A toy brand wants a remote-controlled robot on tracks, sold as a construction kit for children from eight. They build it, drive it round a table or floor, pose its arms and head by hand, and rebuild it with bricks they already own. The front must therefore take standard bricks. An exchange forearm and some loose trim belong in the box. The brand supplies the 2.4 GHz handset.

The kit must fit the common brick system: 8 mm grid, studs 4.8 x 1.7 mm, plates 3.2 mm and bricks 9.6 mm high, pin holes 4.9 mm, cross axles 4.75 mm, bars 3.2 mm, balls 10.2 mm.

Children will hold the tracks, turn them by hand and push axles into any hole. The robot stops when the radio link is lost. It is used indoors and dry, and must meet EN 71-1 and EN IEC 62115.

It sells in the middle of the toy shelf, so cost matters, but loose joints would bring returns. The contract maker is a thermoplastics moulder with hand assembly. It moulds one plastic per piece, and no rubber.

| Target | Value |
|---|---|
| Volume | 50,000 a year |
| Footprint over the tracks | at most 130 x 90 mm |
| Height to the top of the head, arms lowered | at most 140 mm |
| Mass, ready to play | at most 200 g |
| Clearance between the tracks | at least 6 mm |
| Speed on a table | 0.08 to 0.15 m/s |
| Slope | 10 degrees |
| Track forced by hand | 50 N, no damage |
| Supply | rechargeable, 3.7 V nominal |
| Play per charge | 1 hour |
| Reach, shoulder to fingertip | at least 80 mm |
| Held in one hand | 5 g |

---

**What the loads come to**

I plan on 160 g, a weight of 1.57 N. A 10 degree slope takes 1.57 x sin 10 = 0.27 N, or 0.14 N per track. Turning on the spot is harder. With friction of 0.3, the weight on wheels 80 mm apart and tracks 56 mm apart, dragging the wheels squarely sideways would take 0.3 x 1.57 x 80 / (2 x 56) = 0.34 N per track. A track grips with only 0.3 x 1.57 / 2 = 0.24 N, so it slips in the turn, and the turning speed is to be tested. Driving forces are small. The hard cases come from the child: 50 N on a track, and arms that must stay where they are put.

**One upright power column**

The width limit settles the plan. A column four studs wide (31.8 mm) with 24 mm for each track unit makes 80 mm. Six studs would give room for larger motors, but make 96 mm against the limit of 90.

I considered a flat hull with a separate torso. It lowers the centre of mass, but needs two housings. One column, 103.8 mm high, holds the drives, cell and board and carries the shoulders, the head and a front of 48 studs. Even with its centre of mass at 80 mm, the robot would tip only at atan(38/80) = 25 degrees, sideways over a track's outer edge.

The column is an ABS tub, open at the back, so no joint crosses its front or sides. Two frame halves inside carry the gears and take the pull of pins and shoulders. The tub's foot stands 8.3 mm over the floor.

**Two motors in 26 mm**

The frame leaves 26.4 mm between its side plates. Two size 130 motors, about 15 mm over their flats, need 30 mm. Two size 030 motors are 12 mm each and stand side by side. Laid end to end along the axles, with their shafts, they would need 2 x (18.6 + 5.8) = 49 mm. So they stand upright, shafts down, and each drive must turn a corner.

A worm would do that and give much of the ratio, but its friction would cost playing time. A crown gear turns the corner instead, and three spur stages follow: 24/10 x 40/10 x 38/10 x 34/14 = 88.6. Speed sets this ratio. At 12,000 rpm the sprocket turns at 135 rpm, and eight links of 6.3 mm per turn give 0.114 m/s.

The first gear shares the output gear's pin, which keeps the train short. All gears are module 0.5. Acetal and PA6 alternate from mesh to mesh, so no gear meshes with one of its own plastic. A middle plate 1.2 mm thick parts the trains, holds the three steel pins and seats both motors.

**Torque, and the child's hand**

At 65 % efficiency a stalled motor gives 2.2 mN m x 88.6 x 0.65 = 0.127 N m. The driver limits current to 0.74 of 0.9 A, which leaves 0.10 N m. Slope and turning together need at most 0.38 N x 8.2 mm = 3.1 mN m per side, plus the track's own friction.

Without a clutch, a sudden 50 N on the track would put 0.41 N m on the output gear. At its 8.5 mm radius that is 48 N, and with a form factor of 0.3 the teeth see 48 / (3.0 x 0.5 x 0.3) = 107 MPa, too much for PA6. So the output hub drives its gear through four sprung arms with detents in 16 notches. I estimate that it slips at 0.10 to 0.12 N m, which holds the teeth to about 31 MPa. The clutch guards the teeth; the board guards the motors.

**Tracks without a tensioner**

A rubber belt is outside the maker's trade, and it would need tension. I use 38 acetal links per side that snap together. The sprocket sits above the middle of two 24-tooth wheels, which gives the track its triangular shape.

The track bends round the sprocket by some 35 degrees when taut, less than the 45 degrees between bars, so essentially one bar carries the drive. The tooth flanks are steep at the root, so the pull draws that bar in and the slack side needs no tension. Teeth taper towards their tips and the links have a lead-in, to guide back a link that runs aside in a turn.

The year's 3.8 million links justify eight cavities: 475,000 shots at about 11 s are 1,450 press hours.

The drive axle is held in the hub at its inner end and runs in a three-hole upright at its outer end. Side beams and uprights are ABS, which hardly grows in damp air and so keeps the wheelbase.

**Arms that hold a pose**

A hinged shoulder moves in one plane, and a second hinge adds length and another loose fit. A 10.2 mm ball gives all directions in one snap, so shoulder and elbow are balls. Knuckles and fingers only need to open and close, so clips on 3.2 mm bars do.

The straight arm measures 32 + 28 + 16 + 20 = 96 mm. Held level, an estimated 14 g at 45 mm and 5 g at 96 mm load the shoulder with 6.2 + 4.7 = 11 mN m. Its jaws are made 0.09 mm smaller than the ball, and I estimate 20 mN m of friction. At a knuckle, 5 g at 36 mm and about 2 g of its own at 18 mm make 2.1 mN m, against an estimated 3 at the least.

**Cell, board and leads**

A 0.4 Ah pouch cell stands above the motors in its own guard, because axles can enter the side holes. The board stands behind it, with USB socket, button and lamp facing the back cover. Seven thin leads on three plugs join motors and cell to it, and none crosses a joint that the child takes apart. Bought parts are the motors, cell, connectors, switch, steel pins, foam pads and two screws.

**Moulding and fits**

Every plastic piece is injection moulded: ABS for housings and bricks, acetal or PA6 for running parts and pins, polycarbonate for the pink gem. The dome is plated. The sprocket slides on its axle; the other cross holes grip only one pair of an axle's ribs, so the hub can spring oval under a child's push. The thumb is a handle plate again, and the round plates share one mould in two colours.

**Building and opening it**

The right frame half lies flat. Pins, gears and motor go in from above, then the middle plate, the left train and the left half, and two screws close it. The frame slides into the tub from behind, followed by cell, board, plugs, button and cover. Five latches hold the cover and are released through slots in the tub. Tracks, head and arms then go on by hand, in that order.

**Check against the brief**

- Volume: not yet shown. The links take 1,450 of a year's 8,760 hours on one press; the other moulds and the assembly have to be scheduled.
- Footprint: met, 112 x 80 mm of 130 x 90.
- Height: met, 122 of 140 mm to the top of the dome.
- Mass: met by estimate, 160 of 200 g.
- Clearance: met, 8.3 mm against 6.
- Speed: 0.114 m/s unloaded at 3.7 V and 0.13 on a full cell; loaded speed to be tested.
- Slope: the motors have ample force; the grip of bare acetal treads is to be tested. Below a friction of tan 10 = 0.18 the links need another plastic.
- Forced track: to be tested; along the track it rests on the clutch's slip torque. A track pulled away from its wheels loads the links' hooks instead, and their strength at 50 N has to be worked out.
- Supply: met, one 3.7 V cell.
- One hour: to be tested. With 20 mA for the radio, each motor may average 0.19 A.
- Reach: met, 96 mm to a finger and 88 mm to the thumb, against 80.
- 5 g in the hand: to be tested, once the fingers' squeeze and the creep of the sprung jaws and clips, which would loosen the joints, are worked out.
- Toy standards: to be tested, but access to the cell is already a miss. Anything thin pushed into the slots frees the cover's latches and lets a child at a lithium cell, so before release a captive screw must lock one end of the cover, and fixed hooks the other, or the thin cover could still be bent open. Two things have to be worked out. The screw needs a seat in the tub itself, because apart from the cover only pins hold the frame there, and a child can pull them. The cover, which is now pushed straight in, must swing in on its hooks. The model doesn't have this screw or these hooks yet.
- Stop on lost link: planned for the board, whose circuit is only outlined in the model's notes and whose firmware isn't there yet; to be tested. The brand must still tell us its handset's radio protocol.
- Axles pushed into the side holes: a bar behind each lower pair keeps them from the gears, and the guard keeps them from the cell; to be tested.
- Brick system: met in nominal sizes; the grips are to be tested.
- Exchange forearm and trim: provided; the forearm has the same ball socket as the arms' own.
- Cost: not costed; pieces, moulds and assembly have to be priced, and the brand asked for its target.

The weak spots are my own trades. The clutch may slip at the motors' full effort, since the two ranges touch; a shunt above 0.27 ohm must then lower the current limit. A pitch error of 0.01 mm changes a track's length by 0.38 mm, so the link mould must be tuned. Stud, ball and clip grips also depend on hundredths. The shoulder tilts only 32 degrees out of its main plane. The gears are not sealed against dust; a run on a dusty floor must settle whether the open side holes need plugs.

design.py (build123d, millimetres) builds the pieces and their assembly, and ends with product, the parts list, where each made piece names the folder of its shop programs. Its other words: bodies: what moves as one, the first standing still; joins: how the copies of a body hold; joints: a tree, each at 0 in the pose drawn; stops: copies that meet at the end of a range; couples: gears, screws, belts and cables; rolls: how it runs on the floor; cables: drawn only; order: each copy with the way it comes from, and how far; show: about six seconds of the product at work; along: threaded on before the wire is fixed; beside: lies by the product; yearly: how many are made in a year; spec: the ratings, loads, sizes and flows of such a product; drives: what moves each axis; tools: tool points with their payload. Part 1 of 2:

FILE: design.py
"""Remote-controlled building-block robot: a power column on two link tracks, with arms that are posed by hand."""

from math import acos, asin, atan2, cos, degrees, hypot, pi, radians, sin, sqrt, tan

from build123d import *


# The brick system: every stud, tube, bar, ball, pin hole and cross axle has its standard size.
# Studs, clips, ball sockets, cross holes, the gem and the head pin are only hundredths tight, so their moulds are tuned to 0.02, as is the links' pitch.
PITCH = 8.0
PLATE = 3.2
BRICK = 3 * PLATE
PLAY = 0.1  # each side of a piece stays this far inside the grid
ONE, TWO, FOUR = (n * PITCH - 2 * PLAY for n in (1, 2, 4))
WALL = 1.5
ROOF = 1.2
STUD_D, STUD_H = 4.8, 1.7
SEAT = STUD_D - 0.02  # what walls, tubes and pips leave for a stud at their mouth; their draft tightens it further in
TUBE_D, PIP_D = sqrt(2) * PITCH - SEAT, PITCH - SEAT
NOTCH = 3.6  # where a stud breaks through a round wall
BAR_D = 3.2
BALL_D = 10.2
HOLE_D, SINK_D, SINK_H = 4.9, 6.2, 0.8  # pin hole and its counterbore
BOSS_D = 7.4  # round a cross hole or a pin hole
BEAM_W = BOSS_D + 2 * PLAY  # so that ABS fills the rims of the counterbores
AXLE_D, AXLE_RIB = 4.75, 1.84
CROSS_D, CROSS_RIB = 4.85, 1.9  # the axle slides in it
CROSS_GRIP = AXLE_D - 0.03  # over one pair of the axle's ribs only, so that the hub can spring oval
WHEEL_GRIP = AXLE_D - 0.09  # a wheel's slotted hub springs further
LEAD_IN = 0.3
DRAFT = 0.6
SLOPE = tan(radians(DRAFT))
STUDS_1X2 = [(0, -PITCH / 2), (0, PITCH / 2)]
STUDS_2X2 = [(x, y) for x in (-PITCH / 2, PITCH / 2) for y in (-PITCH / 2, PITCH / 2)]

# Pins, axles and bushes
PIN_D, PIN_BORE = 4.8, 2.8
PIN_LIP_D, PIN_LIP = 5.3, 0.5  # crest of the lip, and how far behind the tip it lies
PIN_NOSE, PIN_BACK = 27, 30  # ramps of the lip to the axis: about 10 N push a pin in, and as much pulls it out
PIN_COLLAR_D, PIN_COLLAR = 6.0, 1.6
PIN_SLIT, PIN_SLIT_L = 1.2, 6.4
FRICTION_D, FRICTION_ZS = 4.98, (-4.8, -3.6)  # a pad on each leg of the head pin springs against its hole
HEAD_PIN_SHORT = 1.6  # it ends above the cell guard
AXLE_STOP = 0.7
DIMPLE_D = 2.8

# Tracks
LINKS = 38
LINK_PITCH = 6.3  # two teeth of module 1
TREAD_L, TREAD_W = 20.0, 4.8  # it covers the hooks of the link before, so that they stay captive round a wheel
TREAD_FROM, TREAD_TO = 1.8, 4.0  # over the line of the bars
TREAD_HOLE, TREAD_HOLE_PITCH = 3.0, 3.9
TREAD_NOTCH = (1.8, 1.2, 1.0)
LINK_BAR, LINK_EYE, LINK_MOUTH = 1.6, 1.8, 1.45
LINK_FLARE, LINK_LEAD = (0.3, 1.0), 0.35  # lead-in of a hook's mouth (each side, deep), and of the cheeks for the teeth
LINK_END_R = 1.85
EYE_Y = (LINK_PITCH - LINK_EYE + LINK_BAR) / 2  # a pulled bar lies at the far side of the eye, one pitch from the next
LINK_INNER, LINK_OUTER = 2.05, 3.15  # cheeks of the bar end and of the hook end, from the middle
LINK_CHEEK, LINK_HOOK = 0.9, 1.8
WHEEL_TEETH, SPROCKET_TEETH, WHEEL_FACE = 24, 16, 3.7
WHEEL_R = LINK_PITCH / 2 / sin(2 * pi / WHEEL_TEETH)  # on which the bars lie
SPROCKET_R = LINK_PITCH / 2 / sin(2 * pi / SPROCKET_TEETH)
# Flanks as (radius, thickness of the tooth). A bar rests on both flanks of a wheel, and on the sprocket's root,
# where the flank is so steep that the track's pull draws the bar in: the drive needs no tension on the slack side.
WHEEL_FLANK = ((10.8, 2.1), (12.0, 1.45), (12.85, 0.6))
SPROCKET_FLANK = ((SPROCKET_R - LINK_BAR / 2, 1.4), (8.3, 1.05), (9.1, 0.45))
TOOTH_TAPER = (0.45, 1.3)  # each side, and from how far under the tip: it leads a link that runs aside back on
WHEEL_Y = 5 * PITCH
AXLE_Z = WHEEL_R + TREAD_TO
SIDE_X = 2 * PITCH  # the column's side
TRACK_X = SIDE_X + 1.5 * PITCH

# Power column; heights count from its foot, and its studs look to -y
FOOT_Z = AXLE_Z - PITCH
COLUMN_H, COLUMN_D = 13 * PITCH, 3 * BRICK
FRONT, BACK = -COLUMN_D / 2, COLUMN_D / 2
WAIST = (4 * PITCH, 8 * PITCH)  # the panel that is set back by one plate
SHELL_WALL = 1.2  # at the open back
HOLE_ROWS = (PITCH, 2 * PITCH, 9 * PITCH, 10 * PITCH)
SIDE_HOLES = [(y, z) for y in (-PITCH, PITCH) for z in HOLE_ROWS]
LOWER_HOLES = [[(y, z) for z in HOLE_ROWS[:2]] for y in (-PITCH, PITCH)]
LATCH_Y, LATCH_ZS, LATCH_SLOT = 5.6, (6 * PITCH, 11 * PITCH), (1.8, 4.8)
PANEL_Z, PANEL = 11.0, (28.4, 3.6, 0.5)  # sunk panel in place of the second row of studs
SEAM_Z, SEAM, SEAM_TAB_X, SEAM_TAB = 14.1, 0.3, 12.9, (0.8, 1.7, 0.5)  # seam over that panel, with a small rib near each end
COVER = (FOUR - 2 * SHELL_WALL - 0.3, COLUMN_H - 2 * PLAY - 2 * SHELL_WALL - 0.3)
LATCH_T, LATCH_W, BARB, LATCH_CATCH = 1.0, 4.4, 0.6, LATCH_Y + LATCH_SLOT[0] / 2 - 2 * PLAY
BUTTON_AT, LAMP_AT, USB_AT = (0, 65), (-5.2, 65), (0, 55.5)  # in the back cover
BUTTON_D, BUTTON_FLANGE, BUTTON_T, BUTTON_TRAVEL, BUTTON_PLAY = 5.0, 7.0, 1.2, 0.25, 0.25

# Gear train of each side, 89 to 1; widths count from the column's middle plane
MODULE, PRESSURE, TOOTH_PLAY = 0.5, radians(20), 0.06
PINION, CROWN, FIRST, SECOND, LAST_PINION, OUTPUT = 10, 24, 40, 38, 14, 34
SHIFT, LAST_SHIFT, PINION_L = 0.4, 0.3, 4.0
ADDENDUM, WHEEL_ADDENDUM, DEDENDUM = 0.9, 1.0, 1.4  # in modules: 0.2 under each tip, against 0.1 of play on the pins
GATE_DIMPLE = (2.2, 0.3)  # the gate's stub lies under a running face
RATIO = CROWN / PINION * FIRST / PINION * SECOND / PINION * OUTPUT / LAST_PINION
OUTPUT_Z = 3 * PITCH
CROWN_Z = OUTPUT_Z + MODULE * (PINION + FIRST) / 2
SECOND_Z = OUTPUT_Z - MODULE * (PINION + SECOND) / 2
GEAR_PIN, GEAR_BORE, LONG_PIN, SHORT_PIN = 2.0, 2.1, 26, 14
MIDDLE_X = 0.6  # face of the middle plate, which holds all three pins
FIRST_X = (0.9, 2.3, 4.8)  # wheel from, wheel to, pinion to
SECOND_X = (2.5, 4.6, 7.9)
OUTPUT_X = (4.9, 5.9, 7.9)  # web from, clutch from, clutch to
FIRST_GATE, SECOND_GATE, OUTPUT_GATE = (2.8, 0), (4.5, 0), (4.6, 0)
FIRST_COLLAR, HUB_FLAT = 9.0, 5.8  # thrust collar; flat that keeps the stub of the hub's gate off the clutch ring
CROWN_RING, CROWN_HUB_X = (5.9, 7.0), 3.1
CROWN_X = (8.3, 9.4, 10.6)  # tips, roots, back
HUB_D, HUB_NOSE = 7.0, 4.2
# The clutch spares the teeth when a track is forced or stopped dead; the board, not the clutch, guards the motor.
# Greased, as all the gears are, it slips at 0.10 to 0.12 N m, with 27 MPa of tension in its tapered arms.
CLUTCH_R, CLUTCH_PLAY, CLUTCH_SLOT, CLUTCH_ARC = 6.3, 0.15, 1.0, 62
CLUTCH_SPRING = (1.0, 2.0)  # an arm's thickness at its tip and at its root
DETENT_H, DETENT_RAMP, DETENTS = 0.2, 27, 16

# Size 030 motor, cell and board
MOTOR_D, MOTOR_FLATS, MOTOR_L, MOTOR_CAP = 15.5, 12.0, 18.6, 3.0
MOTOR_BOSS, MOTOR_BOSS_H, SHAFT_D, SHAFT_L = 4.8, 1.2, 1.5, 5.8
KNURL_D, KNURL_L = 1.55, 3.0
TAB_Y, TAB_H = 5.2, 2.0
MOTOR_X, MOTOR_Z = 6.05, 46.0
MOTOR_RPM, MOTOR_STALL, GEAR_EFFICIENCY = 12000, 0.0022, 0.65
STALL_AMPS, LIMIT_VOLTS, SHUNT_OHMS = 0.9, 0.2, 0.27  # the driver chops a motor's current at 0.74 A
CELL, CELL_TAPE, CELL_Y, CELL_Z = (10.0, 20.0, 27.0), 3.0, -2.8, 68.4
PAD, PAD_Z = (2.0, 14.0, 16.0), 80.0  # squeezed to 1.4; they give way as the cell swells
GUARD_ROOM, GUARD_WALL = (12.7, 28.0), 1.1  # across and high, at its back wall: for a cell that is 1 longer and 1 thicker
GUARD_YS, GUARD_NOTCH = (-12.8, 7.3, 8.3), (-4.5, 92.2)  # mouth, and both faces of the back wall; corner that the leads leave by
GUARD_DRAFT = (GUARD_YS[1] - GUARD_YS[0]) * SLOPE
GUARD_Z = CELL_Z - PLAY / 2 + GUARD_ROOM[1] / 2
GUARD_X, GUARD_HALF_H = (size / 2 + GUARD_WALL + GUARD_DRAFT for size in GUARD_ROOM)  # outside, at the mouth
BOARD_W, BOARD_WAIST, BOARD_T = 25.0, 15.6, 1.0
BOARD_Y, BOARD_ZS = GUARD_YS[2] + PLAY, (52.0, 63.5, 83.8, 102.3)  # front face; foot, waist from and to, top
BOARD_NOTCH = (7.4, 92.0, 97.0)  # for the cell's leads: from that x outward, between those heights
BOARD_SEAT_X, BOARD_SEAT_ZS, BOARD_SEAT_H = 11.2, (54.0, 100.0), 4.0  # its corners lie between seats of the frame and ribs of the cover
SOCKETS_AT = {"left": (9.3, 59.6), "right": (-9.3, 59.6), "cell": (9.3, 87.8)}  # on the board's back, open to a finger when the cover is off
SOCKET, PLUG, SOCKET_FLOOR = (1.8, 4.3, 1.4), (0.4, 3.6, 1.1), 0.3  # JST ACH: width beyond its poles, length, height
SWITCH, SWITCH_KNOB = (4.2, 3.2, 1.6), 0.9
USB = (7.5, 2.5, 5.0)  # USB Micro-B, upright
WIRE_D, WIRE_PITCH, WIRE_BEND = 0.6, 1.2, 2.1  # AWG 28

# Gear frame
FRAME_X, FRAME_PLATE, RIB = 14.4, 1.2, 1.3
FRAME_Y, FRAME_FOOT = BACK - WALL - PLAY, 1.6
SLEEVE_D, SLEEVE_X = 7.2, SIDE_X - PITCH + SINK_H + 2 * PLAY  # a pin's lip catches behind it
STOP_X, STOP_W, STOP_H = 7.9, 2.0, 9.0  # a bar behind each pair of lower holes keeps axles out of the gears
SADDLE_W, SADDLE_T, SADDLE_LEAD = 8.0, 1.2, 0.5  # seats of the motors' bearing bosses
HEAD_BEARING = (8.0, 3.9)
SPACERS = ((-11.0, 3.3), (11.2, 19.6))
POSTS, POST_D, POST_BOSS, POST_X = ((9.3, 41.8), (-9.0, 99.0)), 6.8, 4.8, 6.0
SCREW_D, SCREW_L, SCREW_HEAD, SCREW_SEAT = 2.2, 6.5, 4.2, POST_X + 2.0

# Arms
BALL_X, BALL_Z = 2 * PITCH, 5.6  # from the middle and the underside of a brick
BALL_CORE = 3.0
FORK_H, FORK_GAP, FORK_WINDOW, FORK_POCKET = 7.8, 8.6, 3.4, 1.8
FORK_WELL = (2.4, 3.0)  # the deeper end of each pocket: long, deep
FORK_DEPTH = 6.8  # from the ball to the root of the jaws, so that they spring
# Each jaw is hollowed to the ball, which holds it 0.05 open with 14 to 18 N and 6 MPa. A groove leads the ball in, over a ridge that opens the jaw 0.11
BALL_SEAT, BALL_THROAT, BALL_RIDGE = BALL_D - 0.09, BALL_D - 0.22, 2.8
BAR_X, BAR_Z = PITCH, 2.4  # from the middle and the underside of a plate
CHEEK, FINGER_BLEND = 2.1, 7.0
CLIP_D, CLIP_W, CLIP_BORE, CLIP_MOUTH = 5.1, 3.2, 3.12, 2.9
CLIP_RELIEF, CLIP_WEB = (2.7, 1.8), 3.8  # a slot behind the bar lengthens the arms: 31 MPa as the bar snaps in, 12 as they grip it
FINGER_L, FINGER_T = 20.0, 1.4
CURVE_LOW, CURVE_CROWN = 2.2, 1.5
ELBOW_TAIL = 5.8
SHOULDER_X, SHOULDER_Z = SIDE_X + 2 * PITCH, FOOT_Z + HOLE_ROWS[-1]
SHOULDER_POCKET = (8.0, 5.2, 6.4)
FLANGE, FIN, COUPLING, COUPLING_W = 1.6, 1.4, 3.6, 16.4
COUPLING_SEAT = SEAT - 0.01  # without draft
PIN_BLOCK_L, PIN_BLOCK_NOTCH = 17.0, (1.8, 2.0)
DOME_WALL = 1.3
DOME_MOUTH = 0.07  # its drafted cross hole is so much wider at the mouth
GEM_D, GEM_TABLE, GEM_GIRDLE, GEM_H = 7.8, 4.6, 5.0, 6.6
GEM_STEM = 3.0
WEDGE_NOTCHES = [(PITCH * (n + 0.5), PITCH * (4.5 - n)) for n in (1, 2, 3)]  # they pass the studs below

LIFT, TWIST, BEND, ROLL = (85, 0), (90, -90), (58, 75), (180, 0)
SPREAD, CURL = ((25, 0), (15, 0)), ((50, 25), (20, 10))  # upper and lower knuckle, and their fingers

# How far the arms' joints go from the straight arm, until two pieces meet.
# The shoulder's are those of the straight arm, to the floor and to the column; with the elbow bent it goes from about -75 to 110
SHOULDER_SWING, ELBOW_SWING, BALL_TILT = (-60, 105), ((-99, 78), (-78, 99)), 32
KNUCKLE_OPEN, KNUCKLE_SHUT, KNUCKLE_CLEAR = (89, 81), 65, 75  # upper and lower; opened so far, it is out of the other's way
FINGER_BACK, THUMB_BACK, FINGER_IN = 136, 112, 104

UP = (Align.CENTER, Align.CENTER, Align.MIN)
DOWN = (Align.CENTER, Align.CENTER, Align.MAX)
CUT = Mode.SUBTRACT


# Features that many pieces share
def rectangle(length, width, at=(0, 0), on=Plane.XY, corner=0):
    with BuildSketch(on) as outline:
        with Locations(at):
            RectangleRounded(length, width, corner) if corner else Rectangle(length, width)
    return outline.sketch


def circles(diameter, points=((0, 0),), on=Plane.XY):
    with BuildSketch(on) as outline:
        with Locations(*points):
            Circle(diameter / 2)
    return outline.sketch


def cross(diameter, rib, on=Plane.XY):
    with BuildSketch(on) as outline:
        Rectangle(2 * diameter, rib)
        Rectangle(rib, 2 * diameter)
        Circle(diameter / 2, mode=Mode.INTERSECT)
    return outline.sketch


def cross_hole(on=Plane.XY, grip=CROSS_GRIP, grow=0.0):
    """It grips an axle lightly enough for a child's hand."""
    with BuildSketch(on) as outline:
        add(cross(grip + grow, CROSS_RIB + grow))
        Rectangle(CROSS_D + grow, CROSS_RIB + grow)
    return outline.sketch


def level(z):
    return Plane.XY.offset(z)


def studs(points, on, bore=0):
    with BuildPart() as stud:
        Cylinder(STUD_D / 2, STUD_H, align=UP)
        fillet(stud.edges().sort_by(Axis.Z)[-1], 0.2)
        if bore:
            Cylinder(bore / 2, STUD_H, align=UP, mode=CUT)
    add([on.location * Pos(point) * stud.part for point in points])


def tubes(points, height, diameter=TUBE_D, bore=SEAT):
    """What grips the studs from inside: a tube between four, a pip between two."""
    with Locations(*points):
        Cone(diameter / 2, diameter / 2 + height * SLOPE, height, align=UP)
        if bore:
            Cone(bore / 2, bore / 2 - height * SLOPE, height, align=UP, mode=CUT)


def hollow_block(length, height):
    """A plate, tile or brick, two studs wide and one or two long, without its studs."""
    extrude(rectangle(length, TWO), height, taper=DRAFT)
    extrude(rectangle(length - ONE + SEAT, PITCH + SEAT), height - ROOF, taper=DRAFT, mode=CUT)
    if length == TWO:
        tubes([(0, 0)], height - ROOF)
    else:
        tubes([(0, 0)], height - ROOF, PIP_D, 0)


def both_ways(outline, height, mode=Mode.ADD):
    """A drafted prism on both sides of the parting line."""
    extrude(outline, height / 2, both=True, taper=DRAFT, mode=mode)


def pin_holes(points, length):
    """Along z, narrowest in the middle, counterbored at both ends."""
    with BuildPart() as hole:
        with BuildSketch(Plane.XZ):
            wide = HOLE_D / 2 + (length / 2 - SINK_H) * SLOPE
            half = [(wide, length / 2 - SINK_H), (SINK_D / 2 - SINK_H * SLOPE, length / 2 - SINK_H), (SINK_D / 2, length / 2), (0, length / 2)]
            Polygon((HOLE_D / 2, 0), *half, *[(r, -z) for r, z in half[::-1]], align=None)
        revolve(axis=Axis.Z)
    add([Pos(point) * hole.part for point in points], mode=CUT)


def polar(radius, angle):
    return radius * cos(angle), radius * sin(angle)


def involute(angle):
    return tan(angle) - angle


def half_tooth(radius, teeth, shift):
    """Half the angle that a tooth covers at that radius."""
    pitch_r = MODULE * teeth / 2
    flank = acos(min(pitch_r * cos(PRESSURE) / radius, 1))
    return (pi / 2 + 2 * shift * tan(PRESSURE)) / teeth - TOOTH_PLAY / (2 * pitch_r) + involute(PRESSURE) - involute(flank)


def toothed(teeth, z, root, flank, gap_first):
    """Teeth with a flank through three points (radius, half angle), and a tooth or a gap on +x."""
    (start, foot), tip, step = flank[0], flank[2][0], 2 * pi / teeth
    with BuildLine() as tooth:
        for way in (-1, 1):
            ThreePointArc(*[polar(r, way * half) for r, half in flank])
            if start > root:
                Line(polar(root, way * foot), polar(start, way * foot))
        Line(polar(tip, -flank[2][1]), polar(tip, flank[2][1]))
        Line(polar(root, foot), polar(root, step - foot))
    with BuildSketch(level(z)) as outline:
        make_face([edge.rotate(Axis.Z, degrees(step * (n + gap_first / 2))) for n in range(teeth) for edge in tooth.edges()])
    return outline.sketch


def gear(teeth, z, shift, gap_first=False, addendum=ADDENDUM):
    """Involute teeth."""
    pitch_r = MODULE * teeth / 2
    root, tip = pitch_r - MODULE * (DEDENDUM - shift), pitch_r + MODULE * (addendum + shift)
    start = max(pitch_r * cos(PRESSURE), root)
    return toothed(teeth, z, root, [(r, half_tooth(r, teeth, shift)) for r in (start, (2 * start + tip) / 3, tip)], gap_first)


def gate_dimple(at, z):
    extrude(circles(GATE_DIMPLE[0], [at], level(z)), GATE_DIMPLE[1], taper=20, mode=CUT)


def bore(diameter, start, end):
    """A hole along z, with a lead-in at both ends."""
    extrude(circles(diameter, on=level(start)), end - start, mode=CUT)
    for z, way in ((start, 1), (end, -1)):
        extrude(circles(diameter + LEAD_IN, on=level(z)), way * LEAD_IN / 2, taper=45, mode=CUT)


# Power column
def side(x):
    """The plane of a side of the column: across it y, up z."""
    return Plane.YZ.offset(x)


def facing_front(y):
    return Plane.XZ.offset(-y)


def waist_outline(y, grow):
    return rectangle(2 * FOUR, WAIST[1] - WAIST[0] + 2 * grow, (0, sum(WAIST) / 2), facing_front(y))


def column_room():
    with BuildPart() as room:
        mouth = rectangle(FOUR - 2 * SHELL_WALL, COLUMN_H - 2 * PLAY - 2 * SHELL_WALL, (0, COLUMN_H / 2), facing_front(BACK), 0.5)
        extrude(mouth, COLUMN_D - WALL, taper=0.5)
        extrude(waist_outline(FRONT + WALL, WALL), -PLATE, taper=DRAFT, mode=CUT)
    return room.part


def make_column_shell():
    with BuildPart() as shell:
        extrude(rectangle(FOUR, COLUMN_H - 2 * PLAY, (0, COLUMN_H / 2), facing_front(BACK)), COLUMN_D)
        extrude(waist_outline(FRONT, PLAY), -PLATE, taper=DRAFT, mode=CUT)
        add(column_room(), mode=CUT)
        rows = [PITCH * (n + 0.5) for n in range(round(COLUMN_H / PITCH)) if n != PANEL_Z // PITCH]
        columns = [PITCH * (n - 1.5) for n in range(4)]
        studs([(x, z) for x in columns for z in rows if not WAIST[0] < z < WAIST[1]], facing_front(FRONT), BAR_D)
        studs([(x, z) for x in columns for z in rows if WAIST[0] < z < WAIST[1]], facing_front(FRONT + PLATE), BAR_D)
        extrude(rectangle(*PANEL[:2], (0, PANEL_Z), facing_front(FRONT)), -PANEL[2], mode=CUT)
        extrude(rectangle(FOUR, SEAM, (0, SEAM_Z), facing_front(FRONT)), -SEAM / 2, mode=CUT)
        for way in (1, -1):
            outside = side(way * FOUR / 2)
            extrude(circles(SINK_D, SIDE_HOLES, outside), -way * SINK_H, mode=CUT)  # a pin's collar stops on the floor of the counterbore
            extrude(circles(HOLE_D + PLAY, SIDE_HOLES, outside), -way * WALL, mode=CUT)
            extrude(circles(SINK_D, [(0, OUTPUT_Z)], outside), -way * WALL, mode=CUT)
            extrude(rectangle(*SEAM_TAB[:2], (way * SEAM_TAB_X, SEAM_Z + (SEAM + SEAM_TAB[1]) / 2), facing_front(FRONT)), SEAM_TAB[2])
            for z in LATCH_ZS:
                extrude(rectangle(*LATCH_SLOT, (LATCH_Y, z), outside), -way * WALL, mode=CUT)
        extrude(rectangle(*LATCH_SLOT[::-1], (0, LATCH_Y), level(PLAY)), WALL, mode=CUT)  # fifth latch
        extrude(circles(SINK_D, on=level(COLUMN_H - PLAY)), -WALL, mode=CUT)  # for the head pin
    return shell.part


def make_back_cover():
    width, height = COVER
    catch, nose = LATCH_CATCH, LATCH_Y - LATCH_SLOT[0] / 2 + PLAY
    with BuildPart() as latch:  # it catches toward +x
        with BuildSketch():
            Polygon((-LATCH_T - 0.1, BACK - WALL), (PLAY - LATCH_T, nose), (0, nose), (BARB, catch - 0.4), (BARB, catch), (0.06, catch), (0, BACK - WALL), align=None)
        extrude(amount=LATCH_W / 2, both=True)
        flanks = latch.faces().filter_by(Axis.Z)
        draft(flanks, Plane.XZ.offset(WALL - BACK), DRAFT)
    with BuildPart() as cover:
        extrude(rectangle(width, height, (0, COLUMN_H / 2), facing_front(BACK), 0.5), WALL)
        add([Pos(0, 0, z) * turn * Pos(width / 2, 0, 0) * latch.part for z in LATCH_ZS for turn in (Rot(), Rot(Y=180))])
        add(Pos(0, 0, (COLUMN_H - height) / 2) * Rot(Y=90) * latch.part)
        for at in [(way * (BOARD_SEAT_X + RIB / 2), z) for way in (1, -1) for z in BOARD_SEAT_ZS]:  # hold the board on its seats
            extrude(rectangle(RIB, BOARD_SEAT_H - 1, at, facing_front(BACK - WALL)), BACK - WALL - BOARD_Y - BOARD_T - PLAY / 2, taper=DRAFT)
        extrude(circles(BUTTON_D + 4 * PLAY, [BUTTON_AT], facing_front(BACK)), WALL, mode=CUT)
        extrude(circles(2.0, [(-LAMP_AT[0], LAMP_AT[1])], facing_front(BACK)), WALL, mode=CUT)
        extrude(rectangle(USB[0] + 0.8, USB[1] + 0.8, USB_AT, facing_front(BACK), 1.0), WALL, mode=CUT)
    return cover.part


def make_button():
    with BuildPart() as button:
        Cylinder(BUTTON_FLANGE / 2, BUTTON_T, align=DOWN)
        knob = BOARD_Y + BOARD_T + SWITCH[2] + SWITCH_KNOB + BUTTON_PLAY + WALL - BACK
        extrude(circles(BUTTON_D - 2, on=level(knob)), -BUTTON_T, mode=CUT)
        Cylinder(BUTTON_D / 2, WALL + BUTTON_PLAY + 0.7, align=UP)
        fillet(button.edges().sort_by(Axis.Z)[-1], 0.4)
    return button.part


def can_outline(z, grow=0.0, at=(0, 0)):
    with BuildSketch(level(z)) as outline:
        with Locations(at):
            Circle(MOTOR_D / 2 + grow)
            Rectangle(MOTOR_FLATS + 2 * grow, 2 * MOTOR_D, mode=Mode.INTERSECT)
    return outline.sketch


def motor_saddles(root):
    """Two ribs from x = root to the motor's axis, each with half the seat of a bearing boss, and lead-ins for boss and can."""
    with BuildPart() as saddles:
        for end in (-1, 1):
            z = MOTOR_Z + MOTOR_L / 2 + end * (MOTOR_L / 2 + PLAY + SADDLE_T / 2)
            extrude(rectangle(SADDLE_W, SADDLE_T, (0, z), side(root)), MOTOR_X - root, taper=DRAFT)
        tips = saddles.edges().filter_by(Axis.Y).filter_by_position(Axis.X, MOTOR_X - PLAY, MOTOR_X + PLAY)
        chamfer(tips.sort_by(Axis.Z)[1:3], SADDLE_LEAD)
        with BuildSketch(level(MOTOR_Z - 2 * SADDLE_T)):
            with Locations((MOTOR_X, 0)):
                Circle((MOTOR_BOSS + PLAY) / 2)
                RegularPolygon((MOTOR_BOSS + PLAY) / 2 + SADDLE_LEAD, 4)
        extrude(amount=MOTOR_L + 4 * SADDLE_T, mode=CUT)
    add(saddles.part)


def stop_windows(pair):
    """Under both wings of a stop the sleeve is notched, so that a lip has room to spring out."""
    (y, low), (_, high) = pair
    length = (STOP_H - PITCH + PIN_LIP_D) / 2 + 4 * PLAY
    with BuildPart() as windows:
        for end in (-1, 1):
            middle = (low + high + end * (STOP_H + 2 * PLAY - length)) / 2
            extrude(rectangle(STOP_W + 2 * PLAY, length, (y, middle), side(FRAME_X)), STOP_X - FRAME_X, taper=DRAFT)
    return windows.part


def frame_half():
    """What both halves of the gear frame have, in the column's axes, for the +x side."""
    floor, head_z = FRAME_X - FRAME_PLATE, COLUMN_H - FRAME_FOOT - HEAD_BEARING[1] / 2

    def rib(y0, y1, z, reach, thick=RIB):
        extrude(rectangle(y1 - y0, thick, ((y0 + y1) / 2, z), side(floor)), reach - floor, taper=DRAFT)

    def boss(diameter, points, reach):
        for point in points:
            extrude(circles(diameter, [point], side(floor)), reach - floor, taper=DRAFT)

    with BuildPart() as half:
        with BuildSketch(side(floor)):
            with Locations((0, COLUMN_H / 2)):
                RectangleRounded(2 * FRAME_Y, COLUMN_H - 2 * FRAME_FOOT, 0.6)
            with Locations((-FRAME_Y, sum(WAIST) / 2)):
                Rectangle(2 * PLATE, WAIST[1] - WAIST[0] + 2 * (WALL + 2 * PLAY), mode=CUT)
            with Locations(*[(FRAME_Y, z) for z in LATCH_ZS]):  # room for the latches
                Rectangle(2 * (FRAME_Y - LATCH_Y + 1.3), LATCH_W + 0.8, mode=CUT)
        extrude(amount=FRAME_PLATE)
        with BuildSketch(side(floor), mode=Mode.PRIVATE) as sleeves:
            with Locations(*[(y, z + PITCH / 2) for y, z in SIDE_HOLES[::2]]):
                SlotCenterToCenter(PITCH, SLEEVE_D, rotation=90)
        extrude(sleeves.sketch, SLEEVE_X - floor, taper=DRAFT)
        for pair in LOWER_HOLES:
            extrude(rectangle(STOP_W, STOP_H, (pair[0][0], pair[0][1] + PITCH / 2), side(SLEEVE_X)), STOP_X - FRAME_PLATE - SLEEVE_X)
            add(stop_windows(pair), mode=CUT)
        boss(HUB_D + 2.6, [(0, OUTPUT_Z)], OUTPUT_X[2] + PLAY)
        boss(5.0, [(0, SECOND_Z)], SECOND_X[2] + PLAY)
        boss(5.0, [(0, CROWN_Z)], CROWN_X[2] + PLAY)
        boss(3.0, SPACERS, MIDDLE_X)
        rib(-9, BOARD_Y + BOARD_T, BOARD_ZS[0] - PLAY - RIB / 2, MOTOR_X + 4.2)  # cradle of the can; the board stands on its lower rib
        rib(-9, 6.8, MOTOR_Z + 13, MOTOR_X + 4.2)
        extrude(can_outline(MOTOR_Z, PLAY / 2, (MOTOR_X, 0)), MOTOR_L, mode=CUT)
        motor_saddles(floor)
        for y0, y1, z in ((-3.2, 3.2, HOLE_ROWS[2] - PITCH / 4), (-10, 4, HOLE_ROWS[3] + PITCH)):  # guides of the cell guard, with a lead-in behind
            rib(y0, y1, z, GUARD_X + PLAY)
            chamfer(half.edges(Select.LAST).filter_by(Axis.Z).group_by(Axis.X)[0].sort_by(Axis.Y)[-1], 1.0)
        rib(3, GUARD_YS[1] - 1, GUARD_Z + GUARD_HALF_H + RIB / 2, 5.0)  # and over its roof
        rib(-HEAD_BEARING[0] / 2, HEAD_BEARING[0] / 2, head_z, 0, HEAD_BEARING[1])
        extrude(rectangle(HEAD_BEARING[0] - 2 * RIB, HEAD_BEARING[1] - 2 * FRAME_PLATE + 2 * PLAY, (0, head_z), side(FRAME_X)), HOLE_D / 2 + 2 * RIB - FRAME_X, taper=DRAFT, mode=CUT)
        extrude(circles(HOLE_D, on=level(COLUMN_H)), -PITCH, mode=CUT)
        for z in BOARD_SEAT_ZS:  # a ramp leads each corner of the board on its seat
            edge, seat = BOARD_W / 2 + PLAY, BOARD_Y - PLAY / 2
            with BuildSketch(level(z)):
                Polygon((floor, seat - RIB), (floor, FRAME_Y - 1), (edge, BOARD_Y + BOARD_T), (edge, seat), (BOARD_SEAT_X, seat), (BOARD_SEAT_X, seat - RIB), align=None)
            extrude(amount=BOARD_SEAT_H / 2 + 2 * PLAY, both=True)
        extrude(circles(HOLE_D + 2 * PITCH * SLOPE, SIDE_HOLES, side(FRAME_X)), SLEEVE_X - FRAME_X, taper=DRAFT, mode=CUT)
        extrude(circles(HUB_D + PLAY, [(0, OUTPUT_Z)], side(OUTPUT_X[2])), PITCH, taper=DRAFT, mode=CUT)  # tapered as the hub's journal is
        extrude(circles(GEAR_PIN, [(0, SECOND_Z), (0, CROWN_Z)], side(LONG_PIN / 2 + PLAY)), -PITCH, mode=CUT)
        for y, z in SIDE_HOLES:
            extrude(circles(HOLE_D + 3 * LEAD_IN, [(y, z)], side(FRAME_X)), -2 * LEAD_IN, taper=45, mode=CUT)
        for diameter, z, x in ((GEAR_PIN, SECOND_Z, SECOND_X[2]), (GEAR_PIN, CROWN_Z, CROWN_X[2]), (HUB_D + PLAY, OUTPUT_Z, OUTPUT_X[2])):
            extrude(circles(diameter + 2 * LEAD_IN, [(0, z)], side(x + PLAY)), LEAD_IN, taper=45, mode=CUT)
    return half.part


def make_left_frame():
    with BuildPart() as frame:
        add(frame_half())
        for post in POSTS:  # screw wells, with a recess for the other half's boss
            extrude(circles(POST_D, [post], side(FRAME_X - FRAME_PLATE)), POST_X + FRAME_PLATE - FRAME_X, taper=DRAFT)
            extrude(circles(SCREW_HEAD + 0.5, [post], side(FRAME_X)), SCREW_SEAT - FRAME_X, taper=DRAFT, mode=CUT)
            extrude(circles(SCREW_D + 0.2, [post], side(POST_X)), SCREW_SEAT - POST_X, mode=CUT)
            extrude(circles(POST_BOSS - LEAD_IN, [post], side(POST_X)), SINK_H, mode=CUT)
            extrude(circles(POST_BOSS + LEAD_IN, [post], side(POST_X)), LEAD_IN, taper=45, mode=CUT)
    return frame.part


def make_right_frame():
    tip = POST_X + SINK_H
    with BuildPart() as frame:
        add(frame_half().mirror(Plane.YZ))
        for post in POSTS:  # screw bosses
            extrude(circles(POST_BOSS, [post], side(FRAME_PLATE - FRAME_X)), FRAME_X - FRAME_PLATE + tip, taper=DRAFT)
            extrude(circles(0.82 * SCREW_D, [post], side(tip)), -SCREW_L, taper=DRAFT, mode=CUT)
            extrude(circles(2.6, [post], side(-FRAME_X)), FRAME_X + tip - SCREW_L - RIB, taper=DRAFT, mode=CUT)
    return frame.part


def make_middle_plate():
    """Between the two gear trains: it holds their pins, seats both motors and carries the cell guard and the middle of the board."""
    wide, front, rear = FRAME_Y - 2 * PLAY, PLATE - FRAME_Y + 2 * PLAY, BOARD_Y - PLAY / 2
    foot, step, top = FRAME_FOOT + PLAY, WAIST[0] - WALL - 2 * PLAY, GUARD_Z - GUARD_HALF_H - PLAY / 2
    pins = [(0, z) for z in (SECOND_Z, OUTPUT_Z, CROWN_Z)]
    with BuildPart() as half:
        with BuildSketch(side(0)):
            Polygon((-wide, foot), (wide, foot), (wide, MOTOR_Z), (rear, MOTOR_Z), (rear, top), (front, top), (front, step), (-wide, step), align=None)
            with Locations((FRAME_Y, foot)):  # room for the cover's lowest latch
                Rectangle(2 * (FRAME_Y - LATCH_Y + 1.3), 2 * (LATCH_T + BARB + 2 * PLAY), mode=CUT)
            with Locations((0, MOTOR_Z + MOTOR_L / 2)):
                Rectangle(2 * sqrt((MOTOR_D / 2) ** 2 - (MOTOR_X - MIDDLE_X) ** 2) + 2 * PLAY, MOTOR_L + 2 * PLAY, mode=CUT)
            with Locations(POSTS[0]):
                Circle(POST_BOSS / 2, mode=CUT)
        extrude(amount=MIDDLE_X)
        extrude(circles(4.4, [(0, SECOND_Z - 0.7)], side(MIDDLE_X)), SECOND_X[0] - PLAY - MIDDLE_X, taper=DRAFT)  # the second gear runs on it; set low, to pass the first
        motor_saddles(MIDDLE_X)
        extrude(circles(GEAR_PIN, pins, side(0)), SECOND_X[0], mode=CUT)
        for pin, x in zip(pins, (SECOND_X[0] - PLAY, MIDDLE_X, MIDDLE_X)):
            extrude(circles(GEAR_PIN + LEAD_IN, [pin], side(x)), -LEAD_IN / 2, taper=45, mode=CUT)
    with BuildPart() as plate:
        add([half.part, half.part.mirror(Plane.YZ)])
    return plate.part


def guard_notch():
    (y, z), mouth = GUARD_NOTCH, GUARD_YS[0]
    with BuildPart() as notch:
        with BuildSketch(side(0)):
            Polygon((y, z), (y, COLUMN_H), (mouth, COLUMN_H), (mouth, z - 1), align=None)
        extrude(amount=2 * GUARD_X, both=True)
    return notch.part


def make_cell_guard():
    """A tub round the cell, closed by the shell's front: it keeps the motors' tabs, the board and any axle that is pushed through a hole off the foil."""
    mouth, inner, outer = GUARD_YS
    width, height = 2 * GUARD_X, 2 * GUARD_HALF_H
    with BuildPart() as guard:
        extrude(rectangle(width, height, (0, GUARD_Z), facing_front(mouth), 1.5), mouth - outer, taper=DRAFT)
        extrude(rectangle(width - 2 * GUARD_WALL, height - 2 * GUARD_WALL, (0, GUARD_Z), facing_front(mouth), 0.5), mouth - inner, taper=DRAFT, mode=CUT)
        extrude(rectangle(width - GUARD_WALL, height - GUARD_WALL, (0, GUARD_Z), facing_front(mouth), 1.0), -GUARD_WALL, taper=30, mode=CUT)  # lead-in for the pads
        add(guard_notch(), mode=CUT)
    return guard.part


def make_motor_pinion():
    with BuildPart() as pinion:
        extrude(gear(PINION, 0, SHIFT, gap_first=True), PINION_L)
        bore(SHAFT_D - 0.04, 0, PINION_L)
    return pinion.part


def crown_tooth(radius):
    """A face gear's tooth is a rack tooth whose pressure angle grows with the radius."""
    rolling = radius * PINION / CROWN
    lean = tan(acos(MODULE * PINION / 2 * cos(PRESSURE) / rolling))
    thick = 2 * pi * radius / CROWN - 2 * rolling * half_tooth(rolling, PINION, SHIFT) - 2.5 * TOOTH_PLAY
    tip, root = (thick / 2 + (x - MOTOR_X - rolling) * lean for x in CROWN_X[:2])
    with BuildSketch(side(radius)) as section:
        Polygon((-tip, CROWN_X[0]), (tip, CROWN_X[0]), (root, CROWN_X[1]), (-root, CROWN_X[1]), align=None)
    return section.sketch


def make_crown_gear():
    with BuildPart() as tooth:
        loft([crown_tooth(radius) for radius in CROWN_RING], ruled=True)
    with BuildPart() as crown:
        extrude(gear(PINION, MIDDLE_X + PLAY, SHIFT), CROWN_HUB_X - MIDDLE_X - PLAY)
        extrude(circles(6.5, on=level(CROWN_X[1])), CROWN_HUB_X - CROWN_X[1], taper=DRAFT)
        extrude(circles(2 * CROWN_RING[1] + 0.2, on=level(CROWN_X[1])), CROWN_X[2] - CROWN_X[1])
        with PolarLocations(0, CROWN):
            add(tooth.part)
        bore(GEAR_BORE, MIDDLE_X + PLAY, CROWN_X[2])
    return crown.part


def make_first_gear():
    with BuildPart() as wheel:
        extrude(gear(FIRST, FIRST_X[0], -SHIFT, gap_first=True, addendum=WHEEL_ADDENDUM), FIRST_X[1] - FIRST_X[0])
        extrude(gear(PINION, FIRST_X[1], SHIFT), FIRST_X[2] - FIRST_X[1])
        extrude(circles(FIRST_COLLAR, on=level(FIRST_X[0])), MIDDLE_X + PLAY - FIRST_X[0])
        bore(GEAR_BORE, MIDDLE_X + PLAY, FIRST_X[2])
        gate_dimple(FIRST_GATE, MIDDLE_X + PLAY)
    return wheel.part


def make_second_gear():
    with BuildPart() as wheel:
        extrude(gear(SECOND, SECOND_X[0], -SHIFT, gap_first=True, addendum=WHEEL_ADDENDUM), SECOND_X[1] - SECOND_X[0])
        extrude(gear(LAST_PINION, SECOND_X[1], LAST_SHIFT), SECOND_X[2] - SECOND_X[1])
        bore(GEAR_BORE, SECOND_X[0], SECOND_X[2])
        gate_dimple(SECOND_GATE, SECOND_X[0])
    return wheel.part


def clutch(radius, tip, angles):
    """A circle with flat V detents, or their notches."""
    depth = DETENT_H + 2 * CLUTCH_PLAY
    half = depth / tan(radians(DETENT_RAMP))
    with BuildSketch(level(OUTPUT_X[1])) as outline:
        Circle(radius)
        with Locations(*[Rot(Z=angle + 180 / DETENTS) for angle in angles]):
            Polygon((tip - depth, -half), (tip, 0), (tip - depth, half), align=None)
    return outline.sketch


def make_output_gear():
    with BuildPart() as wheel:
        extrude(gear(OUTPUT, OUTPUT_X[0], -LAST_SHIFT, gap_first=True, addendum=WHEEL_ADDENDUM), OUTPUT_X[2] - OUTPUT_X[0])
        extrude(clutch(CLUTCH_R, CLUTCH_R + DETENT_H + 0.02, [360 * n / DETENTS for n in range(DETENTS)]), OUTPUT_X[2] - OUTPUT_X[1], mode=CUT)
        bore(HUB_NOSE + PLAY, *OUTPUT_X[:2])
        gate_dimple(OUTPUT_GATE, OUTPUT_X[0])
    return wheel.part


def clutch_slots():
    """Two T slots leave four spring arms, a pair for each way round."""
    rim, (tip, root) = CLUTCH_R - CLUTCH_PLAY, CLUTCH_SPRING
    with BuildPart() as slots:
        with BuildSketch(level(OUTPUT_X[1])):
            for middle in (0, 180):
                with BuildLine(mode=Mode.PRIVATE) as way:
                    ThreePointArc(*[polar(rim - arm - CLUTCH_SLOT / 2, radians(middle + angle)) for arm, angle in ((root, -CLUTCH_ARC), (tip, 0), (root, CLUTCH_ARC))])
                SlotArc(way.wire(), CLUTCH_SLOT)
            with PolarLocations(rim, 2):
                Rectangle(2 * tip + CLUTCH_SLOT, CLUTCH_SLOT)
        extrude(amount=OUTPUT_X[2] - OUTPUT_X[1])
    return slots.part


def make_output_hub():
    with BuildPart() as hub:
        pairs = [middle - n * 360 / DETENTS for middle in (0, 180) for n in (0, 1)]
        extrude(clutch(CLUTCH_R - CLUTCH_PLAY, CLUTCH_R + DETENT_H, pairs), OUTPUT_X[2] - OUTPUT_X[1])
        add(clutch_slots(), mode=CUT)
        split(bisect_by=Plane.XZ.offset(-HUB_FLAT))
        extrude(circles(HUB_NOSE, on=level(OUTPUT_X[0])), OUTPUT_X[1] - OUTPUT_X[0])
        journal = FRAME_X - PLAY - OUTPUT_X[2]
        with Locations((0, 0, OUTPUT_X[2])):
            Cone(HUB_D / 2, HUB_D / 2 - journal * SLOPE, journal, align=UP)
        chamfer(hub.edges().sort_by(Axis.Z)[-1], LEAD_IN)
        extrude(cross_hole(level(SIDE_X - PITCH + PLAY)), PITCH, mode=CUT)
        extrude(circles(GEAR_BORE, on=level(OUTPUT_X[0])), SHORT_PIN / 2 + PLAY - OUTPUT_X[0], mode=CUT)
    return hub.part


def make_board():
    foot, waist_from, waist_to, top = BOARD_ZS
    with BuildPart() as board:  # its +x is the column's -x, and its parts look to the back
        with BuildSketch() as outline:
            with Locations((0, (foot + top) / 2)):
                Rectangle(BOARD_W, top - foot)
            with Locations(*[(way * BOARD_W / 2, (waist_from + waist_to) / 2) for way in (1, -1)]):
                Rectangle(BOARD_W - BOARD_WAIST, waist_to - waist_from, mode=CUT)
            with Locations((-BOARD_NOTCH[0], BOARD_NOTCH[1])):
                Rectangle(BOARD_W, BOARD_NOTCH[2] - BOARD_NOTCH[1], align=(Align.MAX, Align.MIN), mode=CUT)
            fillet(outline.vertices(), 0.5)
        extrude(amount=BOARD_T)
    return board.part


# Bought parts
def make_motor():
    with BuildPart() as motor:
        extrude(can_outline(0), MOTOR_CAP - MOTOR_L)
        fillet(motor.faces().sort_by(Axis.Z)[-1].edges(), 0.7)
        extrude(can_outline(MOTOR_CAP - MOTOR_L, -0.3), -MOTOR_CAP)
        Cylinder(MOTOR_BOSS / 2, MOTOR_BOSS_H, align=UP)
        with Locations((0, 0, -MOTOR_L)):
            Cylinder(MOTOR_BOSS / 2, MOTOR_BOSS_H, align=DOWN)
            with Locations((0, TAB_Y), (0, -TAB_Y)):
                Box(1.5, 0.3, TAB_H, align=DOWN)
        extrude(circles(SHAFT_D + 0.04, on=level(MOTOR_BOSS_H)), -MOTOR_L, mode=CUT)
    return motor.part


def make_motor_shaft():
    with BuildPart() as shaft:
        extrude(circles(SHAFT_D, on=level(SHAFT_L)), MOTOR_BOSS_H + PLAY - MOTOR_L - SHAFT_L)
        chamfer(shaft.edges().group_by(Axis.Z)[-1], 0.2)
        with BuildSketch(level(SHAFT_L - 0.5)):  # straight knurl
            RegularPolygon(KNURL_D / 2, 8)
        extrude(amount=-KNURL_L)
    return shaft.part


def make_gear_pin(length=LONG_PIN):
    with BuildPart() as pin:
        Cylinder(GEAR_PIN / 2, length, align=UP)
        chamfer(pin.edges().filter_by(GeomType.CIRCLE), 0.2)
    return pin.part


def make_short_gear_pin():
    return make_gear_pin(SHORT_PIN)


def make_screw():
    with BuildPart() as screw:
        with BuildSketch(Plane.XZ):
            Polygon((0, -SCREW_L), (0.2, -SCREW_L), (SCREW_D / 2, 1.8 - SCREW_L), (SCREW_D / 2, 0), (SCREW_HEAD / 2, 0), (SCREW_HEAD / 2, 1.0), (1.4, 1.8), (0, 1.8), align=None)
        revolve(axis=Axis.Z)
        extrude(cross(2.2, 0.5, level(1.8)), -1.0, mode=CUT)
    return screw.part


def make_cell():
    with BuildPart() as cell:
        extrude(rectangle(*CELL[:2], corner=2.0), CELL[2] - CELL_TAPE)
        extrude(rectangle(CELL[0] - 1, CELL[1] - 1, on=level(CELL[2] - CELL_TAPE), corner=1.0), CELL_TAPE)  # taped protection board
    return cell.part


def make_foam_pad():
    with BuildPart() as pad:
        Box(*PAD)
    return pad.part


def make_socket(poles=2):
    """Its plug is pressed in from above, and the wires leave toward +y."""
    with BuildPart() as socket:
        Box(SOCKET[0] + poles * WIRE_PITCH, *SOCKET[1:], align=UP)
        extrude(plug_outline(poles, -0.02, SOCKET_FLOOR), PLUG[2], mode=CUT)
    return socket.part


def plug_outline(poles, grow=0.0, z=0.0):
    width = PLUG[0] + poles * WIRE_PITCH + 2 * grow
    with BuildSketch(level(z)) as outline:
        with Locations((0, SOCKET[1] / 2)):
            Rectangle(width, PLUG[1], align=(Align.CENTER, Align.MAX))
        Rectangle(width + 0.6, 1.0)  # keys
    return outline.sketch


def make_plug(poles=2):
    with BuildPart() as plug:
        extrude(plug_outline(poles), PLUG[2])
    return plug.part


def make_cell_socket():
    return make_socket(3)


def make_cell_plug():
    return make_plug(3)


def make_switch():
    with BuildPart() as switch:
        Box(*SWITCH, align=UP)
        extrude(circles(2.1, on=level(SWITCH[2])), -0.6 - BUTTON_TRAVEL, mode=CUT)
    return switch.part


def make_switch_knob():
    with BuildPart() as knob:
        extrude(circles(2.0, on=level(SWITCH[2] - 0.6)), 0.6 + SWITCH_KNOB)
    return knob.part


def make_usb_socket():
    with BuildPart() as socket:
        extrude(rectangle(*USB[:2], corner=0.7), USB[2])
        extrude(rectangle(6.9, 1.85, on=level(USB[2]), corner=0.4), -3.5, mode=CUT)
        extrude(rectangle(5.0, 0.6, (0, 0.35), level(USB[2] - 3.5)), 2.7)  # tongue
    return socket.part


# Track units
def make_track_link():
    """Across the track x, along it y from the bar to the hooks, outward z."""
    half, waist = LINK_PITCH / 2, LINK_PITCH / 2 - LINK_END_R - 2 * PLAY
    with BuildPart() as link:
        extrude(rectangle(TREAD_L, TREAD_W, on=level(TREAD_FROM)), TREAD_TO - TREAD_FROM)
        extrude(circles(TREAD_HOLE, [(n * TREAD_HOLE_PITCH, 0) for n in range(-2, 3)], level(TREAD_FROM)), TREAD_TO, mode=CUT)
        for way in (1, -1):
            extrude(rectangle(*TREAD_NOTCH[:2], (0, TREAD_FROM + TREAD_NOTCH[1] / 2), side(way * TREAD_L / 2)), -way * TREAD_NOTCH[2], mode=CUT)
            for end, x, width in ((-1, LINK_INNER, LINK_CHEEK), (1, LINK_OUTER, LINK_HOOK)):
                with BuildSketch(side(way * x)):
                    with Locations((end * half, 0)):
                        Circle(LINK_END_R)
                    with Locations((end * half / 2, 0)):
                        Rectangle(half, 2 * LINK_END_R)
                    if end > 0:
                        with Locations((EYE_Y, 0)):
                            Circle(LINK_EYE / 2, mode=CUT)
                            jaw = [(LINK_MOUTH / 2, 0), (LINK_MOUTH / 2, LINK_FLARE[1] - LINK_END_R), (LINK_MOUTH / 2 + LINK_FLARE[0], -LINK_END_R)]
                            Polygon(*[(-y, z) for y, z in jaw], *jaw[::-1], align=None, mode=CUT)
                extrude(amount=way * width)
            extrude(rectangle(2 * waist, 2 * LINK_END_R, on=side(way * LINK_INNER)), way * (LINK_OUTER + LINK_HOOK - LINK_INNER))
        with BuildSketch(Plane.XZ):
            low, high = -LINK_END_R, LINK_FLARE[1] - LINK_END_R
            Polygon((-LINK_INNER - LINK_LEAD, low), (LINK_INNER + LINK_LEAD, low), (LINK_INNER, high), (-LINK_INNER, high), align=None)
        extrude(amount=LINK_PITCH, both=True, mode=CUT)
        extrude(circles(LINK_BAR, [(-half, 0)], Plane.YZ), LINK_OUTER + LINK_HOOK, both=True)
    return link.part


def track_teeth(teeth, flank, gap_first=False):
    """A toothed disc whose teeth narrow toward their tips."""
    root, tip = flank[0][0], flank[2][0]
    extrude(toothed(teeth, 0, root, [(r, asin(thick / 2 / r)) for r, thick in flank], gap_first), WHEEL_FACE / 2, both=True)
    with BuildSketch(Plane.XZ, mode=Mode.PRIVATE) as section:
        half = [(0, WHEEL_FACE / 2), (tip - TOOTH_TAPER[1], WHEEL_FACE / 2), (tip + PLAY, WHEEL_FACE / 2 - TOOTH_TAPER[0])]
        Polygon(*[(r, -z) for r, z in half], *half[::-1], align=None)
    revolve(section.sketch, axis=Axis.Z, mode=Mode.INTERSECT)


def make_wheel():
    with BuildPart() as wheel:
        track_teeth(WHEEL_TEETH, WHEEL_FLANK)
        for way in (1, -1):
            extrude(circles(19.8, on=level(way * WHEEL_FACE / 2)), -way * 1.0, taper=5, mode=CUT)
        for point in STUDS_2X2:
            both_ways(circles(6.7, [point]), ONE)
        both_ways(rectangle(PITCH, PITCH), ONE)
        extrude(circles(HOLE_D, STUDS_2X2), ONE, both=True, mode=CUT)
        extrude(cross_hole(grip=WHEEL_GRIP), ONE, both=True, mode=CUT)
        extrude(rectangle(1.5 * PITCH, CROSS_RIB - 0.4, corner=0.5), ONE, both=True, mode=CUT)  # lets the cross hole spring
    return wheel.part


def make_sprocket():
    with BuildPart() as sprocket:
        track_teeth(SPROCKET_TEETH, SPROCKET_FLANK, gap_first=True)
        both_ways(circles(BOSS_D), ONE)
        for way in (1, -1):
            with BuildSketch(level(way * WHEEL_FACE / 2)):
                Circle(5.6)
                Circle(BOSS_D / 2 + PLAY, mode=CUT)
            extrude(amount=-way * 1.0, mode=CUT)
        extrude(cross(CROSS_D, CROSS_RIB), ONE, both=True, mode=CUT)  # it slides on its axle, shut in between bush and upright
    return sprocket.part


def make_bush():
    with BuildPart() as bush:
        both_ways(circles(BOSS_D), ONE)
        extrude(cross_hole(), ONE, both=True, mode=CUT)
    return bush.part


def beam(holes):
    places = [(PITCH * (n - (holes - 1) / 2), 0) for n in range(holes)]
    with BuildPart() as body:
        with BuildSketch(mode=Mode.PRIVATE) as outline:
            SlotCenterToCenter(PITCH * (holes - 1), BEAM_W)
        both_ways(outline.sketch, ONE)
        pin_holes(places, ONE)
        with BuildSketch(mode=Mode.PRIVATE) as pocket:
            Rectangle(PITCH, BEAM_W - 2.0)
            with Locations((-PITCH / 2, 0), (PITCH / 2, 0)):
                Circle(BEAM_W / 2, mode=CUT)
        for way in (1, -1):
            for x, _ in places[1:]:
                extrude(Pos(x - PITCH / 2, 0, way * ONE / 2) * pocket.sketch, -way * 2.0, taper=DRAFT, mode=CUT)
    return body.part

def make_side_beam():
    return beam(round(2 * WHEEL_Y / PITCH) + 1)


def make_upright():
    return beam(3)


def oval(across, z):
    """It passes a pin hole when the slit closes."""
    with BuildSketch(level(z)) as outline:
        SlotOverall(across, PIN_D - PLAY)
    return outline.sketch


def pin_end(start, way, pad=None):
    """One beam's width of a pin along z, from start to its slit tip, whose lip has a ramp on both sides."""
    tip = start + way * (PITCH - PLAY)
    crest = tip - way * PIN_LIP
    extrude(circles(PIN_D, on=level(start)), crest - start)
    extrude(oval(PIN_LIP_D, crest), way * PIN_LIP, taper=PIN_NOSE)
    extrude(oval(PIN_LIP_D, crest), -way * PIN_LIP, taper=PIN_BACK)
    if pad:
        extrude(oval(FRICTION_D, pad[0]), pad[1] - pad[0])
    with BuildSketch(Plane.XZ) as slit:
        with Locations((0, tip)):
            SlotOverall(2 * PIN_SLIT_L, PIN_SLIT, rotation=90)
    extrude(slit.sketch, PIN_LIP_D, both=True, mode=CUT)


def make_pin():
    with BuildPart() as pin:
        pin_end(0, 1)
        pin_end(0, -1)
        Cylinder(PIN_COLLAR_D / 2, PIN_COLLAR)
        Cylinder(PIN_BORE / 2, 2 * PITCH, mode=CUT)
    return pin.part


def make_long_pin():
    with BuildPart() as pin:
        pin_end(0, -1)
        Cylinder(PIN_D / 2, PITCH, align=UP)
        pin_end(PITCH, 1)
        Cylinder(PIN_COLLAR_D / 2, PIN_COLLAR)
        Cylinder(PIN_BORE / 2, 4 * PITCH, mode=CUT)
    return pin.part


def axle_shank(start, end):
    with BuildPart() as shank:
        extrude(circles(AXLE_D, on=level(start)), end - start)
        chamfer(shank.edges().sort_by(Axis.Z)[-1], LEAD_IN)
        extrude(cross(AXLE_D + 1, AXLE_RIB, level(start)), end - start, mode=Mode.INTERSECT)
    add(shank.part)


def make_wheel_axle():
    with BuildPart() as axle:
        Cylinder(PIN_COLLAR_D / 2, AXLE_STOP, align=UP)
        Cylinder(AXLE_D / 2, ONE, align=UP)
        axle_shank(ONE, TWO)
        Cylinder(DIMPLE_D / 2, ONE - WALL, align=UP, mode=CUT)
    return axle.part


def make_drive_axle():
    with BuildPart() as axle:
        Cylinder(PIN_COLLAR_D / 2, AXLE_STOP, align=UP)
        axle_shank(AXLE_STOP, FOUR)
    return axle.part


def make_head_pin():
    with BuildPart() as pin:
        Cylinder(PIN_COLLAR_D / 2, 2 * STUD_H)
        pin_end(HEAD_PIN_SHORT, -1, FRICTION_ZS)  # the slit runs up into the collar
        axle_shank(STUD_H, STUD_H + 5.0)
        Cylinder(PIN_BORE / 2, PITCH, align=DOWN, mode=CUT)
    return pin.part


def make_dome():
    radius = TWO / 2
    with BuildPart() as dome:
        Sphere(radius, arc_size1=0, align=UP)
        with BuildPart(mode=CUT):  # hollow, but for the hub and the posts over the studs
            Sphere(radius - DOME_WALL)
            for diameter, point in [(STUD_D + 0.4, post) for post in STUDS_2X2] + [(PITCH, (0, 0))]:
                extrude(circles(diameter, [point], level(radius)), -radius, taper=2 * DRAFT, mode=CUT)
        with BuildPart():
            studs(STUDS_2X2, Plane.XY.rotated((180, 0, 0)))
            Cylinder(radius - PLAY, 2 * PLATE, mode=Mode.INTERSECT)
        extrude(cross_hole(grow=DOME_MOUTH), 5.5, taper=DRAFT, mode=CUT)
        for post in STUDS_2X2:
            extrude(circles(2.0, [post], level(-STUD_H)), STUD_H + 2.5, taper=2 * DRAFT, mode=CUT)
    return dome.part


# Arms: x runs from the shoulder to the finger tips
def ball_way(ball):
    """The seat of a ball at (ball, 0, BALL_Z), and the groove by which it comes from -x; the ridge in it ends at the jaw's window."""
    with BuildPart() as room:
        with BuildSketch(Plane.XZ):
            with Locations((ball, BALL_Z)):
                Circle(BALL_SEAT / 2)
                Rectangle(PITCH, BALL_SEAT, align=(Align.MAX, Align.CENTER))
                Rectangle(3 * PITCH, PITCH, align=(Align.CENTER, Align.MIN), mode=Mode.INTERSECT)
        revolve(axis=Axis((ball, 0, BALL_Z), (1, 0, 0)))
        with BuildSketch(side(ball)):
            with Locations((0, BALL_Z)):
                Rectangle(2 * BALL_D, BALL_RIDGE)
                Circle(BALL_THROAT / 2, mode=CUT)
        extrude(amount=PITCH, both=True, mode=CUT)
    return room.part


def fork(root, ball):
    """Two windowed jaws that reach from x = root toward -x, round a ball at (ball, 0, BALL_Z)."""
    with BuildPart() as jaws:
        with BuildSketch(level(BALL_Z), mode=Mode.PRIVATE) as plan:
            with Locations((root, 0)):
                Rectangle(root - ball + FORK_H / 2 + PLAY, TWO - 2 * PLAY, align=(Align.MAX, Align.CENTER))
            with Locations((ball + FORK_DEPTH - TWO, 0)):
                SlotOverall(2 * TWO, FORK_GAP, mode=CUT)
            chamfer(plan.vertices().group_by(Axis.X)[0], 1.2)  # lead-in for the ball
        both_ways(plan.sketch, 2 * FORK_H)
        with BuildSketch(Plane.XZ):
            with Locations((ball, BALL_Z)):
                Circle(FORK_H / 2)
                Rectangle(root - ball, FORK_H, align=(Align.MIN, Align.CENTER))
        extrude(amount=TWO, both=True, mode=Mode.INTERSECT)
        for way in (1, -1):
            with BuildSketch(Plane.XZ.offset(way * TWO / 2)):
                with Locations((ball, BALL_Z)):
                    Circle(FORK_WINDOW / 2)
            extrude(amount=-way * TWO / 2, mode=CUT)
            with BuildSketch(Plane.XZ.offset(way * TWO / 2)):
                with Locations((ball, BALL_Z)):
                    Rectangle(root - ball - 0.4, FORK_WINDOW, align=(Align.MIN, Align.CENTER))
            extrude(amount=-way * FORK_POCKET, mode=CUT)
            extrude(rectangle(FORK_WELL[0], FORK_WINDOW, (root - 0.4 - FORK_WELL[0] / 2, BALL_Z), Plane.XZ.offset(way * TWO / 2)), -way * FORK_WELL[1], mode=CUT)
        add(ball_way(ball), mode=CUT)
    add(jaws.part)


def make_shoulder():
    with BuildPart() as pin:
        pin_end(0, 1)
        Cylinder(SINK_D / 2 - PLAY, 2 * SINK_H)
        Cylinder(PIN_BORE / 2, PITCH, align=UP, mode=CUT)
    with BuildPart() as shoulder:
        with BuildSketch(side(-PLAY)):
            with Locations((0, BALL_Z)):
                SlotCenterToCenter(2 * PITCH, FORK_H - 2 * PLAY)
        extrude(amount=-PLATE)
        both_ways(rectangle(PLATE, 4 * PITCH, (-PLAY - PLATE / 2, 0), level(BALL_Z)), 2 * FORK_H, Mode.INTERSECT)
        fork(-PLATE, SIDE_X - SHOULDER_X)
        add([side(-PLAY).location * Pos(y, BALL_Z) * pin.part for y in (-PITCH, PITCH)])
        extrude(rectangle(*SHOULDER_POCKET[:2], (0, BALL_Z), side(-PLAY), 0.5), -SHOULDER_POCKET[2], taper=DRAFT, mode=CUT)
    return shoulder.part


def make_ball_brick():
    with BuildPart() as brick:
        hollow_block(TWO, BRICK)
        studs(STUDS_2X2, level(BRICK))
        for way in (1, -1):
            stem = Plane((way * (TWO / 2 - WALL / 2), 0, BALL_Z), (0, 1, 0), (way, 0, 0))
            extrude(cross(AXLE_D, AXLE_RIB, stem), BALL_X - TWO / 2)
            with Locations((way * BALL_X, 0, BALL_Z)):
                Sphere(BALL_D / 2)
            extrude(circles(BALL_CORE, [(way * BALL_X, 0)]), BALL_Z + 2.5, taper=DRAFT, mode=CUT)
    return brick.part


def make_socket_brick():
    with BuildPart() as brick:
        hollow_block(TWO, BRICK)
        studs(STUDS_2X2, level(BRICK))
        fork(2 * PLAY - TWO / 2, -BALL_X)
    return brick.part


def make_square_tile():
    with BuildPart() as tile:
        hollow_block(TWO, PLATE)
        fillet(tile.faces().sort_by(Axis.Z)[-1].edges(), 0.2)
    return tile.part


def make_narrow_tile():
    with BuildPart() as tile:
        hollow_block(ONE, PLATE)
        fillet(tile.faces().sort_by(Axis.Z)[-1].edges(), 0.2)
    return tile.part


def make_narrow_plate():
    with BuildPart() as plate:
        hollow_block(ONE, PLATE)
        studs(STUDS_1X2, level(PLATE))
    return plate.part
